**Product**
A 12-inch spirit level for plumbers and builders that can also be set to a slope.

**Who needs it and why**
- Drains, gutters and paving need a steady fall. With an ordinary level the user packs one end and guesses.
- Users want to set a fall once and repeat it along a run, or read the fall of existing work.

**What it must do**
- Check level, plumb and any fall from zero to at least 3/8 inch per foot (31 mm/m).
- Show the fall in steps of 1/16 inch per foot or finer, with marks at least 2 mm apart.
- Be accurate to 1 mm/m at level and plumb. Looseness may shift a set fall by 2 mm/m at most.
- Change setting with one thumb, with less than 10 N and no tools, and keep its place before it is locked.
- Hold a locked setting against a 30 N push on the control, after locking by hand.
- Serve as a foot rule in 1/8 inch steps, true to 1 mm from either end.

**Size and strength**
- 12 inches long within 1 mm; at most 55 mm high and 30 mm wide at any setting.
- Under 250 g.
- No lasting bend when a hand leans on it with 100 N toward the work, at any setting.

**Where it is used**
- It stands on pipe, gutter or boards, or is held against a wall. Nothing is mounted on it.
- Building sites: grit, rain and wet hands. It is wiped down, not left in water.

**Business**
- 5,000 a year.
- A mid-priced trade tool; cost matters, but not ahead of accuracy.
- We are a small hand-tool maker with general machining, presswork, assembly and finishing. Our regular suppliers cover mouldings, forgings, extrusions, castings, plating, springs, glass and standard hardware.

---

## A small angle that must be easy to read

The required fall, 31 mm/m, is under two degrees. I take the range to the next round value, 1/2 inch per foot: 41.7 mm/m, or 2.39°. One step of 1/16 inch per foot is only 5.2 mm/m, and its marks must stand 2 mm apart.

A vial in a turning dial is the compact answer. In a tool 55 mm high the dial's radius is at most 27.5 mm, so a step is 27.5 × 0.0052 = 0.14 mm. That cannot be read.

A long arm, hinged at one end and clamped on an arc at the other, is better. Even at the full 305 mm, a step is 1.6 mm, still short of the target.

So the setting needs gearing down. I keep the long arm but set its angle with a slider that travels along the tool. The slider runs in two slots that cross at a small angle, one in the body and one in the arm, and moves 143.5 mm along the arm for the full range.

A sliding prop under a sprung arm would gear down equally well. But it needs a return spring, and a knock can lift the arm off its setting. The slot drives the arm both ways in any position of the tool.

## Placing pivot, vial and slots

The pivot sits near the head, 19 mm from the end and 20.5 mm above the sole. The arm's slot points straight at it. At zero the slider stands 264 mm from the pivot. The body's slot rises 2° toward the head, so at angle θ the slider stands at 264 × sin 2° / sin(2° + θ). At full fall that is 120.5 mm.

This leaves room for the grade vial's housing, 64 to 110 mm from the pivot. A slope of 1.5° would bring the slider in to 102 mm, inside the housing. A steeper slot would shorten the travel and crowd the scale.

The scale has 17 marks in steps of 1/32 inch per foot. They are closest at full fall, 4.2 mm apart.

The slots cross at 2° to 4.4°. With friction of 0.1 on each flank, a wedge holds up to about 11°, so pressing on the arm cannot drive the slider, even unlocked.

## Body and arm

The body is a T: a sole 25.4 mm wide and 3.2 mm thick, and a web 2.5 mm thick and 32.8 mm high. Its head is 47.6 mm high and carries the plumb vial upright. The arm lies on one face of the web. Its vial housing stands in a notch, so the vial is centred over the sole.

Leaning on the raised tail is the worst load. At full fall the tail overhangs the slider by 165 mm. The pivot then pulls with 100 × 165 / 120.5 = 137 N and the slider carries 237 N.

- **Arm:** the moment at the end of the vial's window is 137 N × 99.7 mm = 13.7 N m. The housing floor, blade and lower rib give about 4950 mm⁴. Stress at the lower edge is 13,700 × 14.8 / 4950 = 41 MPa.
- **Body:** at the tail end of the notch the moment is 137 N × 114 mm = 15.6 N m on about 4100 mm⁴. The notch floor sees 15,600 × 15.3 / 4100 = 58 MPa.

Corners multiply these figures, so the loaded corners of window and notch have 3 mm radii. I estimate peaks of 110 and 125 MPa, against a yield of about 160 MPa for A380.

Both pieces are pressure die cast in A380 aluminium; zinc, about 2.4 times as dense, would break the 250 g limit. An extruded T would suit the sole and web, but the head would be a separate joined piece and the rule a separate marking job. The casting brings head, pivot pad, notch and rule in one. It asks for thin, even walls, 1.5° of draft and filleted roots. The rule's grooves run along the die's pull, so they release.

The accurate features are machined: the sole, the vial bores, both slots and the pivot holes. The body is painted. The arm is polished bare, with its scale cut from the same zero as its slot and pivot hole.

## The slider and its lock

The slider is milled from free-cutting steel and zinc plated. A round boss runs in the body's slot. A longer tongue in the arm's slot stops it turning. Both are 4.93 mm wide in 5 mm slots.

An M3 thumbscrew, turned from C45, draws the slider's plate, the arm, the web and a washer together. With friction of 0.15 at thread and shoulder, a torque of 0.3 N m gives about 0.3 / 0.0007 = 430 N of clamp. Two sliding faces at a cautious 0.12 hold 2 × 0.12 × 430 = 103 N.

A loosened slider should stay where the thumb leaves it. A curved spring washer under the screw still presses with 13 N after half a turn. Friction of 0.12 to 0.3 on two faces gives 3 to 8 N of drag. The screw's tip is spun over in a recess of the slider and stops it at 0.8 turn, with the boss still 1.8 mm deep in the body's slot.

The arm turns on a shouldered rivet of soft steel, with 0.03 mm of clearance on the diameter.

## Vials without an adjuster

Both vials are the same bought glass tube, 8 × 38 mm, with a sensitivity of 15 arcminutes per 2 mm. An error of 1 mm/m moves the bubble 0.46 mm, which can be seen against the rings.

Each vial lies in a 9 mm blind bore, centred between the drill's cone and a cupped rubber plug. Plaster fills the 0.5 mm round the glass. Since the vial is set on the finished tool, errors of slots, pivot and index at zero are taken out together. Washers, plugs and plaster are bought as well.

## Order of assembly

1. Put the grade vial dry into the arm and press in its plug.
2. Lay the arm on the web, fit the rivet and set its dome.
3. Put the slider through both slots. Add washer, spring washer and thumbscrew; tighten, back off 0.8 turn and spin the tip over.
4. Fit the plumb vial and its plug.
5. Lock the slider at zero with the sole on a levelled plate. Inject plaster, tip the vial until the bubble reads the same on reversal, and hold it until the plaster is hard.
6. Do the same for plumb, with the sole against a plumb face.

## Check against the brief

- **Range:** met, 0 to 41.7 mm/m.
- **Scale:** met, 1/32 inch per foot, marks at least 4.2 mm apart, without figures.
- **Level and plumb within 1 mm/m:** to be tested on first pieces. At level, play alone can take 0.17 / 264 = 0.6 mm/m, which leaves little for the setting of the vial. If level misses, boss and tongue need a closer fit.
- **Looseness:** met at nominal sizes, (0.07 + 0.07 + 0.03) / 120.5 = 1.4 mm/m at full fall. The limit of 2 mm/m lets tolerances add 0.07 mm of play in all; the drawings must hold them to that.
- **Thumb force and staying put:** 3 to 8 N estimated with the screw loosened; to be tested, also with grit.
- **Locked hold of 30 N:** met by calculation, about 100 N.
- **Foot rule:** 1/8 inch steps as drawn, without figures; true to 1 mm not yet shown. Draft and the rounded edges set the flange's ends back by up to 0.8 mm at the rule. That leaves 0.2 mm for the spread of casting shrinkage, to be worked out with the caster; if it is more, the ends must be milled.
- **Length:** met, 304.8 mm, or 305.1 mm with the arm raised.
- **Height and width:** met, 47.6 and 25.4 mm. The raised tail reaches 20.5 + 14.5 + 11.9 = 46.9 mm, below the head.
- **Mass:** met, about 200 g.
- **100 N lean:** nominal stresses are low; the corner peaks are estimates, to be tested.
- **Rain and wet hands:** paint and zinc protect body and steel. The plaster is exposed at the windows and softens when wet. It needs a waterproof seal there, which isn't in the model yet; to be tested.
- **Cost:** not costed. Whether 5,000 a year carries two casting dies has to be worked out from quotes.

The trade-off I accept is repair. There is no vial adjuster, and the web stands in line with the grade vial's bore. A broken grade vial means drilling out the rivet and the thumbscrew's spun tip.

design.py (build123d, millimetres) builds the pieces and their assembly, and ends with product, the parts list, where each made piece names the folder of its shop programs. Its other words: bodies: what moves as one, the first standing still; joins: how the copies of a body hold; joints: a tree, each at 0 in the pose drawn; after: joints that move first; holds_by: the pair that keeps a setting, or hand, or load; stops: copies that meet at the end of a range; loops: pins that close a linkage; springs: their two ends; order: each copy with the way it comes from, and how far; show: about six seconds of the product at work; set: formed after fitting; along: threaded on before the wire is fixed; in_place: wound, tied or threaded where it sits; yearly: how many are made in a year; spec: the ratings, loads, sizes and flows of such a product.

FILE: design.py
"""Pitch and grade level: a slider that runs in two crossing slots tilts the arm which carries the grade vial."""
from math import atan, cos, degrees, radians, sin, tan

from build123d import *

inch = 25.4

# Both die castings
root_r, edge_r, cove_r = 0.8, 0.5, 2.2
draft_angle, overlap = 1.5, 1

# Body: x rises from the sole, y runs from head to tail, z from the scale side to the back
length, sole_w, sole_t = 12 * inch, inch, 3.2
sole_chamfer = 0.3
web_h, web_t, gusset, tail_chamfer = 32.8, 2.5, 12.5, 6.5
head_h, head_w, plumb_x = 47.6, inch / 2, 25.7
pad_size, pad_top, spot_d, spot_depth = inch, 4, 5, 0.3
pivot_x, pivot_y = 20.5, 19
notch_l, notch_floor = 54, 20.5  # centred on the housing
notch_r = 3  # the notch's tail corner is fullest, where the web carries a hand on the raised arm
rule_step, rule_depth, rule_ticks = inch / 8, 0.4, [10, 4, 5.5, 4, 7, 4, 5.5, 4]
hollow_x, hollow_size = 9, 9  # the pad is cored out to the web's thickness
sole_stock = 0.7  # milled off the casting

# Arm: from the pivot and the scale face
arm_l, arm_t, arm_top = length - pivot_y, (head_w - web_t) / 2, 14.5
lip_start, lip_t, lip_w = 11, 1.8, 8.2
housing_y, housing_l, housing_h = 87, 46, 14
grade_x = arm_top - head_w / 2
blade_t, blade_low, nose, hub_d, track_w = 1.6, 16, 5.5, 8, 12  # the blade lies behind the web, clear of the bore's line
rib_t, rib_w = 3.5, 4.5  # the blade's lower edge is ribbed, so that a hand on the tail does not strain the vial's seat
window_r = 3  # the window's corners are fullest on the scale side, where they carry that load

# Vials: from the middle of the glass, z into the bore, x out of the window
vial_d, window_l, ring_gap, ring_w = 8, inch, 9, 0.4
vial_l, vial_end_r = 38, 3  # stock 8 x 38 vial
bore_d = 9  # the room round the glass takes the plaster
bore_end, bore_point = vial_l / 2 - 1.6, 118  # the drill's cone centres the vial's round end
plug_d, plumb_plug_l, grade_plug_l = 9.5, 7, 4.5  # rubber plugs are squeezed into the bores' mouths, to a depth
plug_face, cup_d, cup_depth = vial_l / 2 - 1, 6, 2.5  # the plug's cup centres the fused end and presses the vial home
bond_gap = 0.02

# Grade setting
slot_w, slot_angle, zero_reach = 5, 2, 264
full_grade, scale_steps = 0.5 / 12, 16  # half an inch to the foot in thirty-seconds
scale_x, scale_depth, scale_ticks = 7.5, 0.2, [5.5, 2.5, 4, 2.5]
overrun = 0.5  # the arm's slot is longer, so that the body's slot stops the slider

# Slider: from the face that bears on the arm
plate_l, plate_w, plate_t, plate_r, index_r = 21, 9, 2.5, 1.5, 6.5
tongue_run, tongue_h, boss_h, boss_d = 7, 4.6, 7.3, slot_w - 0.07
mouth_d, mouth_depth = 3.2, 1.2  # clears the thumbscrew's run-out
recess_d, recess_depth = 5, 1.5  # takes the thumbscrew's tip

# Thumbscrew: from its shoulder
knob_d, knob_t, knob_chamfer, neck_d, neck_h = inch / 2, 2.5, 0.4, 7, 2.8
washer_d, washer_bore, washer_t = 9, 3.2, 0.8  # ISO 7093 M3
spring_t, spring_free = 0.15, 0.9  # a curved washer brakes the loosened slider: it presses with 13 N, and 9 N at the stop
thread_d, thread_pitch, run_out = 3, 0.5, 1.5  # M3
tip_d, tip_t, back_off = 3.8, 0.6, 0.4  # the spun-over tip stops the screw before the spring is slack or the boss out of its slot
thread_l = spring_t + washer_t + web_t + arm_t + plate_t - recess_depth + back_off
loosened, backed_off = 180, 360 * back_off / thread_pitch  # half a turn frees the slider

# Pivot rivet: from its shoulder
dome_d, dome_h = 3.7, 1.2
shank_d, shank_l = 2.5, web_t / 2 + pad_top - spot_depth
pivot_d, rivet_head_d, rivet_head_t, rivet_chamfer = 5, 7.5, 1.5, 0.3
journal_d, journal_l = pivot_d - 0.03, arm_t + 0.25  # the arm turns freely between head and web


def tilt(grade):
    return degrees(atan(grade))


def reach(grade):
    """From the pivot to the slider: where the two slots cross at this grade."""
    return zero_reach * sin(radians(slot_angle)) / sin(radians(slot_angle + tilt(grade)))


travel = zero_reach - reach(full_grade)
stroke = reach(full_grade) * sin(atan(full_grade)) / sin(radians(slot_angle))
slot_zero = Vector(pivot_x, pivot_y + zero_reach)
slot_way = Vector(sin(radians(slot_angle)), -cos(radians(slot_angle)))
body_slot = (slot_zero, slot_zero + slot_way * stroke)
arm_slot = (Vector(0, zero_reach + tongue_run + overrun), Vector(0, reach(full_grade) - overrun))
tongue = (Vector(0, 0), Vector(0, tongue_run))
scale_marks = [(reach(full_grade * k / scale_steps), scale_ticks[k % 4]) for k in range(scale_steps + 1)]
plumb_seat = Plane((plumb_x, head_w / 2, 0), x_dir=(0, -1, 0), z_dir=(1, 0, 0)).location
grade_seat = Plane((grade_x, housing_y, head_w / 2), x_dir=(1, 0, 0), z_dir=(0, 1, 0)).location
standing = (Align.CENTER, Align.CENTER, Align.MIN)
hanging = (Align.CENTER, Align.CENTER, Align.MAX)


def slot(ends, width):
    return SlotCenterPoint((ends[0] + ends[1]) / 2, ends[0], width)


def blend(casting, rounded):
    """Fillets a casting's inside corners, then rounds the outside edges whose middles `rounded` accepts."""
    edges = casting.edges().filter_by_position(Axis.Z, 0.1, inch)
    roots = edges.filter_by(Edge.is_interior)
    rims = [edge @ 0.5 for edge in edges if edge not in roots and rounded(edge @ 0.5)]
    fillet(roots, root_r)
    fillet([casting.edges().sort_by_distance(middle)[0] for middle in rims], edge_r)


def body_half(pad):
    with BuildPart() as half:
        with BuildSketch() as web:  # web, with the gusset and the notch for the vial housing
            foot = head_w + head_h - web_h
            Polygon((0, head_w - overlap), (web_h + gusset, head_w - overlap), (web_h + gusset, foot - gusset), (web_h, foot),
                    (web_h, length - tail_chamfer), (web_h - tail_chamfer, length), (0, length), align=None)
            with Locations((notch_floor, pivot_y + housing_y)):
                Rectangle(web_h, notch_l, align=(Align.MIN, Align.CENTER), mode=Mode.SUBTRACT)
            for end, corner in ((-notch_l / 2, root_r), (notch_l / 2, notch_r)):
                fillet(web.vertices().sort_by_distance((notch_floor, pivot_y + housing_y + end))[0], corner)
        extrude(amount=web_t / 2, taper=draft_angle)
        with BuildSketch():  # sole flange
            with Locations((-sole_stock, 0)):
                Rectangle(sole_t + sole_stock, length, align=Align.MIN)
        extrude(amount=sole_w / 2, taper=draft_angle)
        with BuildSketch():  # head, with the plumb vial's window
            Rectangle(head_h, head_w, align=Align.MIN)
            with Locations((plumb_x, 0)):
                Rectangle(window_l, head_w, mode=Mode.SUBTRACT)
        extrude(amount=head_w / 2, taper=draft_angle)
        if pad:
            with BuildSketch():  # raised pad for the pivot rivet
                with Locations((0, head_w - overlap)):
                    Rectangle(pad_size, pad_size - head_w + overlap, align=Align.MIN)
            extrude(amount=pad_top, taper=draft_angle)
            fillet([half.edges().sort_by_distance((*root, web_t / 2))[0] for root in ((pad_size, pivot_y), (pivot_x, pad_size))], cove_r)
        blend(half, lambda middle: middle.X > 0 and middle.Z > web_t)
    return half.part


def vial_bore(mouth):
    with BuildPart() as bore:
        with Locations((0, 0, bore_end)):
            Cylinder(bore_d / 2, mouth + bore_end, align=hanging)
            Cone(bore_d / 2, 0, bore_d / 2 / tan(radians(bore_point / 2)), align=standing)
    return bore.part


def pad_hollow():
    with BuildPart() as hollow:
        with BuildSketch(Plane((hollow_x, pivot_y, -web_t / 2))):
            RectangleRounded(hollow_size, hollow_size, 2 * root_r)
        extrude(amount=pad_top - web_t / 2, taper=4 * draft_angle)
        fillet(hollow.edges().group_by(Axis.Z)[-1], root_r)
    return hollow.part


def body_casting():
    with BuildPart() as body:
        mirror(body_half(pad=False), about=Plane.XY)
        add(body_half(pad=True))
        add(pad_hollow(), mode=Mode.SUBTRACT)
        rule_edge = Pos(sole_t - sole_w / 2 * tan(radians(draft_angle)), 0, sole_w / 2) * Rot(0, -draft_angle, 0)
        side, eighths = rule_depth * 2 ** 0.5, round(length / rule_step)
        for tick in sorted(set(rule_ticks)):  # the rule: vee grooves from the flange's edge
            with Locations([rule_edge * Pos(0, k * rule_step) for k in range(1, eighths) if rule_ticks[k % 8] == tick]):
                Box(side, side, 2 * tick, rotation=(0, 0, 45), mode=Mode.SUBTRACT)
    return body.part


def make_body():
    with BuildPart() as body:
        add(body_casting())
        split(bisect_by=Plane.YZ)
        chamfer(body.faces().sort_by(Axis.X)[0].edges(), sole_chamfer)
        add(plumb_seat * vial_bore(plumb_x), mode=Mode.SUBTRACT)  # drilled through the sole
        with BuildSketch():
            slot(body_slot, slot_w)
        extrude(amount=web_t, both=True, mode=Mode.SUBTRACT)
        with Locations((pivot_x, pivot_y, pad_top)):
            CounterBoreHole(shank_d / 2, spot_d / 2, spot_depth)
    return body.part


def blade_outline():
    with BuildSketch() as blade:
        Polygon((-blade_low, -nose), (nose, -nose), (arm_top, lip_start), (arm_top, arm_l), (-blade_low, arm_l), align=None)
        chamfer(blade.vertices().group_by(Axis.X)[0], nose / 2)
    return blade.sketch


def arm_casting():
    blade = blade_outline()
    with BuildPart() as arm:
        extrude(blade, amount=blade_t, taper=draft_angle)
        with BuildSketch():  # lip over the web's top edge
            with Locations((arm_top, 0)):
                Rectangle(lip_t, arm_l, align=(Align.MAX, Align.MIN))
            add(blade, mode=Mode.INTERSECT)
        extrude(amount=lip_w, taper=draft_angle)
        with BuildSketch():  # rib along the lower edge
            with Locations((-blade_low, 0)):
                Rectangle(rib_t, arm_l - nose, align=Align.MIN)
        extrude(amount=rib_w, taper=draft_angle)
        with BuildSketch():  # vial housing, coved into the lip
            with Locations((arm_top, housing_y)):
                Rectangle(housing_h, housing_l, align=(Align.MAX, Align.CENTER))
        extrude(amount=head_w, taper=draft_angle)
        fillet(arm.edges().filter_by(Axis.X).filter_by(Edge.is_interior).group_by(Axis.Z)[-1], cove_r)
        for z, corner in ((0, window_r), (head_w, root_r)):  # the grade vial's window
            flare = 2 * z * tan(radians(draft_angle))
            with BuildSketch(Plane((arm_top, housing_y, z))):
                RectangleRounded(head_w + flare, window_l + flare, corner)
        loft(ruled=True, mode=Mode.SUBTRACT)
        blend(arm, lambda middle: middle.Z > blade_t + edge_r)
        with BuildSketch():  # the hub and the track, which bear on the web
            Circle(hub_d / 2)
            slot(arm_slot, track_w)
        extrude(amount=arm_t, taper=2 * draft_angle)
        fillet(arm.edges(Select.NEW), root_r)
    return arm.part


def make_arm():
    with BuildPart() as arm:
        add(arm_casting())
        add(grade_seat * vial_bore(housing_y), mode=Mode.SUBTRACT)  # drilled from the pivot's end
        with BuildSketch():
            Circle(pivot_d / 2)
            slot(arm_slot, slot_w)
        extrude(amount=arm_t, mode=Mode.SUBTRACT)
        side = scale_depth * 2 ** 0.5
        for tick in sorted(set(scale_ticks)):  # the grade scale
            with Locations([(scale_x + tick / 2, y) for y, size in scale_marks if size == tick]):
                Box(tick, side, side, rotation=(45, 0, 0), mode=Mode.SUBTRACT)
    return arm.part


def slider_plate():
    """Its square point is the index of the grade scale."""
    side, end, point = plate_w / 2, plate_l / 2, scale_x - plate_w / 2
    with BuildSketch() as plate:
        Polygon((-side, -end), (side, -end), (side, -point), (scale_x, 0), (side, point), (side, end), (-side, end), align=None)
        rows = plate.vertices().group_by(Axis.Y)
        fillet(rows[0] + rows[4], plate_r)
        fillet([plate.vertices().sort_by_distance(corner)[0] for corner in rows[1] + rows[3]], index_r)
    return plate.sketch


def make_slider():
    with BuildPart() as slider:
        extrude(slider_plate(), amount=-plate_t)
        with BuildSketch():  # the tongue runs in the arm's slot, the round boss in the body's
            slot(tongue, boss_d)
        extrude(amount=tongue_h)
        Cylinder(boss_d / 2, boss_h, align=standing)
        with Locations((0, 0, boss_h)):
            CounterBoreHole(thread_d / 2, mouth_d / 2, mouth_depth)
        with Locations((0, 0, -plate_t)):
            Cylinder(recess_d / 2, recess_depth, align=standing, mode=Mode.SUBTRACT)
    return slider.part


def screw_blank(shank):
    with BuildPart() as screw:
        with Locations((0, 0, neck_h)):
            Cylinder(knob_d / 2, knob_t, align=standing)  # the knurled rim is drawn plain
        chamfer(screw.edges().filter_by(GeomType.CIRCLE), knob_chamfer)
        Cylinder(neck_d / 2, neck_h, align=standing)
        Cylinder(thread_d / 2, shank, align=hanging)
    return screw.part


def make_thumbscrew():
    with BuildPart() as screw:
        add(screw_blank(thread_l))
        with Locations((0, 0, -thread_l)):  # the tip, as spun over in the slider's recess
            Cylinder(tip_d / 2, tip_t, align=hanging)
    return screw.part


def rivet_blank(tail_d, tail_l):
    with BuildPart() as rivet:
        with Locations((0, 0, -journal_l)):
            Cylinder(rivet_head_d / 2, rivet_head_t, align=hanging)
        chamfer(rivet.edges().sort_by(Axis.Z)[0], rivet_chamfer)
        Cylinder(journal_d / 2, journal_l, align=hanging)
        Cylinder(tail_d / 2, tail_l, align=standing)
    return rivet.part


def make_pivot_rivet():
    with BuildPart() as rivet:
        add(rivet_blank(shank_d, shank_l))
        with BuildSketch(Plane.XZ):  # the dome that is set on the pad
            with BuildLine():
                Polyline((0, shank_l + dome_h), (0, shank_l), (dome_d / 2, shank_l))
                TangentArc((0, shank_l + dome_h), (dome_d / 2, shank_l), tangent=(1, 0))
            make_face()
        revolve(axis=Axis.Z)
    return rivet.part


def ring(thickness):
    with BuildPart() as washer:
        Cylinder(washer_d / 2, thickness, align=standing)
        Hole(washer_bore / 2)
    return washer.part


def make_washer():
    return ring(washer_t)


def make_spring_washer():
    return ring(spring_t)  # pressed flat by the tight thumbscrew


def vial_shape(gap=0):
    with BuildPart() as tube:
        Cylinder(vial_d / 2 + gap, vial_l + 2 * gap)
        fillet(tube.edges().filter_by(GeomType.CIRCLE), vial_end_r + gap)
    return tube.part


def make_vial():
    with BuildPart() as vial:
        add(vial_shape())  # drawn solid, without its barrel bore, spirit and bubble
        with Locations((0, 0, -ring_gap / 2), (0, 0, ring_gap / 2)):  # the bubble is read between these rings
            Torus(vial_d / 2, ring_w / 2, mode=Mode.SUBTRACT)
    return vial.part


def bedding(seat):
    """Fills the plugged bore round the vial, and is struck off at the window's sill."""
    with BuildPart() as bed:
        add(vial_bore(plug_face))
        split(bisect_by=Plane.XY.offset(plug_face), keep=Keep.BOTTOM)  # the glass shuts off the cone
        add(vial_shape(bond_gap), mode=Mode.SUBTRACT)
        with Locations((head_w / 2, 0)):
            Box(head_w, head_w, window_l, mode=Mode.SUBTRACT)
    return seat * bed.part


def make_plumb_bedding():
    return bedding(plumb_seat)


def make_grade_bedding():
    return bedding(grade_seat)


def plug(plug_l):
    with BuildPart() as bung:
        Cylinder(plug_d / 2, plug_l, align=hanging)
        chamfer(bung.edges().filter_by(GeomType.CIRCLE), edge_r)
        Hole(cup_d / 2, cup_depth)
    return bung.part


def make_plumb_plug():
    return plug(plumb_plug_l)


def make_grade_plug():
    return plug(grade_plug_l)


flange_rest = Vector(sole_t - (sole_w / 2 - edge_r) * tan(radians(draft_angle)) - edge_r, 0, edge_r - sole_w / 2)
head_rest = Vector(head_h - (head_w / 2 - edge_r) * tan(radians(draft_angle)) - edge_r, 0, edge_r - head_w / 2)
lean = tilt((head_rest - flange_rest).Z / (head_rest - flange_rest).X)
lying = Pos(0, 0, edge_r) * Rot(0, lean, 0) * Pos(-flange_rest)
on_arm = lying * Pos(pivot_x, pivot_y, -head_w / 2)
on_screw = lying * Pos(slot_zero) * Pos(0, 0, web_t / 2)
on_washer = on_screw * Pos(0, 0, washer_t)
on_spring = on_washer * Pos(0, 0, spring_t)


def way(*direction):
    return list(Vector(*direction).rotate(Axis.Y, lean))


if __name__ == "__main__":
    vial = make_vial()
    assembly = Compound(children=[
        lying * make_body(),  # Body-1
        lying * plumb_seat * vial,  # Vial-1
        lying * make_plumb_bedding(),  # Plumb bedding-1
        lying * plumb_seat * Pos(0, 0, -plug_face) * make_plumb_plug(),  # Plumb plug-1
        on_arm * make_arm(),  # Arm-1
        on_arm * grade_seat * vial,  # Vial-2
        on_arm * make_grade_bedding(),  # Grade bedding-1
        on_arm * grade_seat * Pos(0, 0, -plug_face) * make_grade_plug(),  # Grade plug-1
        on_arm * Pos(0, 0, arm_t) * make_pivot_rivet(),  # Pivot rivet-1
        on_arm * Pos(0, zero_reach) * make_slider(),  # Slider-1
        on_screw * make_washer(),  # Washer-1
        on_washer * make_spring_washer(),  # Spring washer-1
        on_spring * make_thumbscrew(),  # Thumbscrew-1
    ])

back, front, below = way(0, 0, 1), way(0, 0, -1), way(-1, 0, 0)
plaster = {"bought": "plaster of Paris, poured in place", "material": "plaster", "finish": "#c2a468 plaster", "grams": 0.4}
rubber = {"material": "rubber EPDM", "finish": "#3d3630 rubber"}
product = {
    "name": "Pitch and grade level",
    "yearly": 5000,
    "pieces": {
        "Body": {"folder": "body", "material": "aluminium A380", "finish": "#3b3a35 paint"},
        "Arm": {"folder": "arm", "material": "aluminium A380", "finish": "aluminium"},
        "Slider": {"folder": "slider", "material": "free-cutting steel 11SMnPb30", "finish": "#38383a zinc steel",
                   "threads": [{"male": False, "d": thread_d, "pitch": thread_pitch, "from": [0, 0, boss_h - mouth_depth], "to": [0, 0, recess_depth - plate_t]}]},
        "Thumbscrew": {"folder": "thumbscrew", "material": "steel C45", "finish": "#6f6b5e zinc steel", "set": True,
                       "threads": [{"male": True, "d": thread_d, "pitch": thread_pitch, "from": [0, 0, -run_out], "to": [0, 0, -thread_l]}]},
        "Pivot rivet": {"folder": "pivot_rivet", "material": "cold-heading steel C10C", "finish": "#6f6b5e zinc steel", "set": True},
        "Washer": {"bought": "large washer ISO 7093 M3, black zinc", "material": "steel", "finish": "#38383a zinc steel"},
        "Spring washer": {"bought": f"curved spring washer {washer_bore} x {washer_d} x {spring_t}, free height {spring_free}, 13 N at 0.4 high, black",
                          "material": "stainless spring steel 301", "finish": "blackened steel"},
        "Vial": {"bought": f"glass spirit vial {vial_d} x {vial_l}, 15 arcminutes per 2 mm", "material": "glass",
                 "finish": "#dcb67c clear glass", "inside": "black paint", "grams": 2.7},
        "Plumb bedding": plaster, "Grade bedding": plaster,
        "Plumb plug": {"bought": f"hollow rubber stopper {plug_d} x {plumb_plug_l}", **rubber, "grams": 0.5},
        "Grade plug": {"bought": f"hollow rubber stopper {plug_d} x {grade_plug_l}", **rubber, "grams": 0.3},
    },
    "bodies": {
        "frame": ["Body-1", "Vial-1", "Plumb bedding-1", "Plumb plug-1", "Pivot rivet-1"],
        "arm": ["Arm-1", "Vial-2", "Grade bedding-1", "Grade plug-1"],
        "slider": ["Slider-1", "Washer-1", "Spring washer-1"],
        "thumbscrew": ["Thumbscrew-1"],
    },
    "joins": [["Pivot rivet-1", "Body-1", "stake"],
              # the plaster only sets round each vial and keys it in its seat
              ["Plumb bedding-1", "Body-1", "glue"], ["Vial-1", "Plumb bedding-1", "glue"], ["Plumb plug-1", "Body-1", "press"],
              ["Grade bedding-1", "Arm-1", "glue"], ["Vial-2", "Grade bedding-1", "glue"], ["Grade plug-1", "Arm-1", "press"]],
    "joints": [
        {"name": "tilt", "type": "hinge", "on": "frame", "moves": "arm", "at": list(on_arm.position), "axis": front,
         "range": [0, tilt(full_grade)], "after": {"lock": loosened}, "holds_by": ["Arm-1", "Body-1"]},
        {"name": "grade", "type": "slide", "on": "arm", "moves": "slider", "at": list(on_screw.position), "axis": [0, -1, 0],
         "range": [0, travel], "after": {"lock": loosened}, "holds_by": ["Slider-1", "Arm-1"]},
        {"name": "lock", "type": "screw", "on": "slider", "moves": "thumbscrew", "at": list(on_screw.position), "axis": back,
         "pitch": thread_pitch, "range": [0, backed_off]},
    ],
    "loops": [{"between": ["frame", "slider"], "type": "slot", "at": list(on_screw.position), "axis": back, "along": way(slot_way)}],
    "stops": [{"joint": "grade", "at": 0, "between": ["Slider-1", "Body-1"]},
              {"joint": "grade", "at": travel, "between": ["Slider-1", "Body-1"]},
              {"joint": "lock", "at": 0, "between": ["Thumbscrew-1", "Spring washer-1"]},
              {"joint": "lock", "at": backed_off, "between": ["Thumbscrew-1", "Slider-1"]}],
    "springs": [{"copy": "Spring washer-1", "from": ["slider", list(on_washer.position)], "to": ["thumbscrew", list(on_spring.position)]}],
    "order": [
        {"put": ["Body-1"]},
        {"group": "vial arm", "steps": [  # the vial stays dry, centred between cone and plug, until the level is together
            {"put": ["Arm-1"]},
            {"put": ["Vial-2"], "from": [0, -1, 0], "travel": 115},
            {"put": ["Grade plug-1"], "from": [0, -1, 0], "travel": 80}]},
        {"put": ["@vial arm"], "from": front, "travel": 25},
        {"put": ["Pivot rivet-1"], "from": front, "travel": 20},
        {"put": ["Slider-1"], "from": front, "travel": 20},
        {"put": ["Washer-1"], "from": back, "travel": 15},
        {"put": ["Spring washer-1"], "from": back, "travel": 15},
        {"put": ["Thumbscrew-1"], "from": back, "travel": 20},  # tightened, backed off, and its tip spun down on the recess's floor
        {"put": ["Vial-1"], "from": below, "travel": 50},
        {"put": ["Plumb plug-1"], "from": below, "travel": 15},
        # Each vial is zeroed to the sole last, window up. Plaster is injected through the window; the two screws of a clip-on setting
        # fixture tip the glass in its rubber cup until the bubble reads the same on reversal, and hold it so until the plaster is hard.
        {"put": ["Grade bedding-1"], "in_place": "poured"},  # sole on a levelled plate, slider locked with its index at zero
        {"put": ["Plumb bedding-1"], "in_place": "poured"},  # sole against a plumb face, head up
    ],
    "spec": {"size": [None, length, None], "grams": 200,
             "work": [{"drive": "grade", "by": "finger", "out": "tilt", "travel": tilt(full_grade)}],
             "loads": [{"on": "Thumbscrew-1", "newtons": 30, "way": [0, -1, 0]}, {"joint": "lock", "newton_metres": 0.5},
                       {"on": "Arm-1", "newtons": 100, "way": below}]},
    "show": [
        {"move": {"lock": loosened}, "seconds": 0.8},
        {"move": {"grade": travel}, "seconds": 2.6},
        {"move": {"grade": zero_reach - reach(full_grade / 4)}, "seconds": 1.8},
        {"move": {"lock": 0}, "seconds": 0.8},
    ],
}
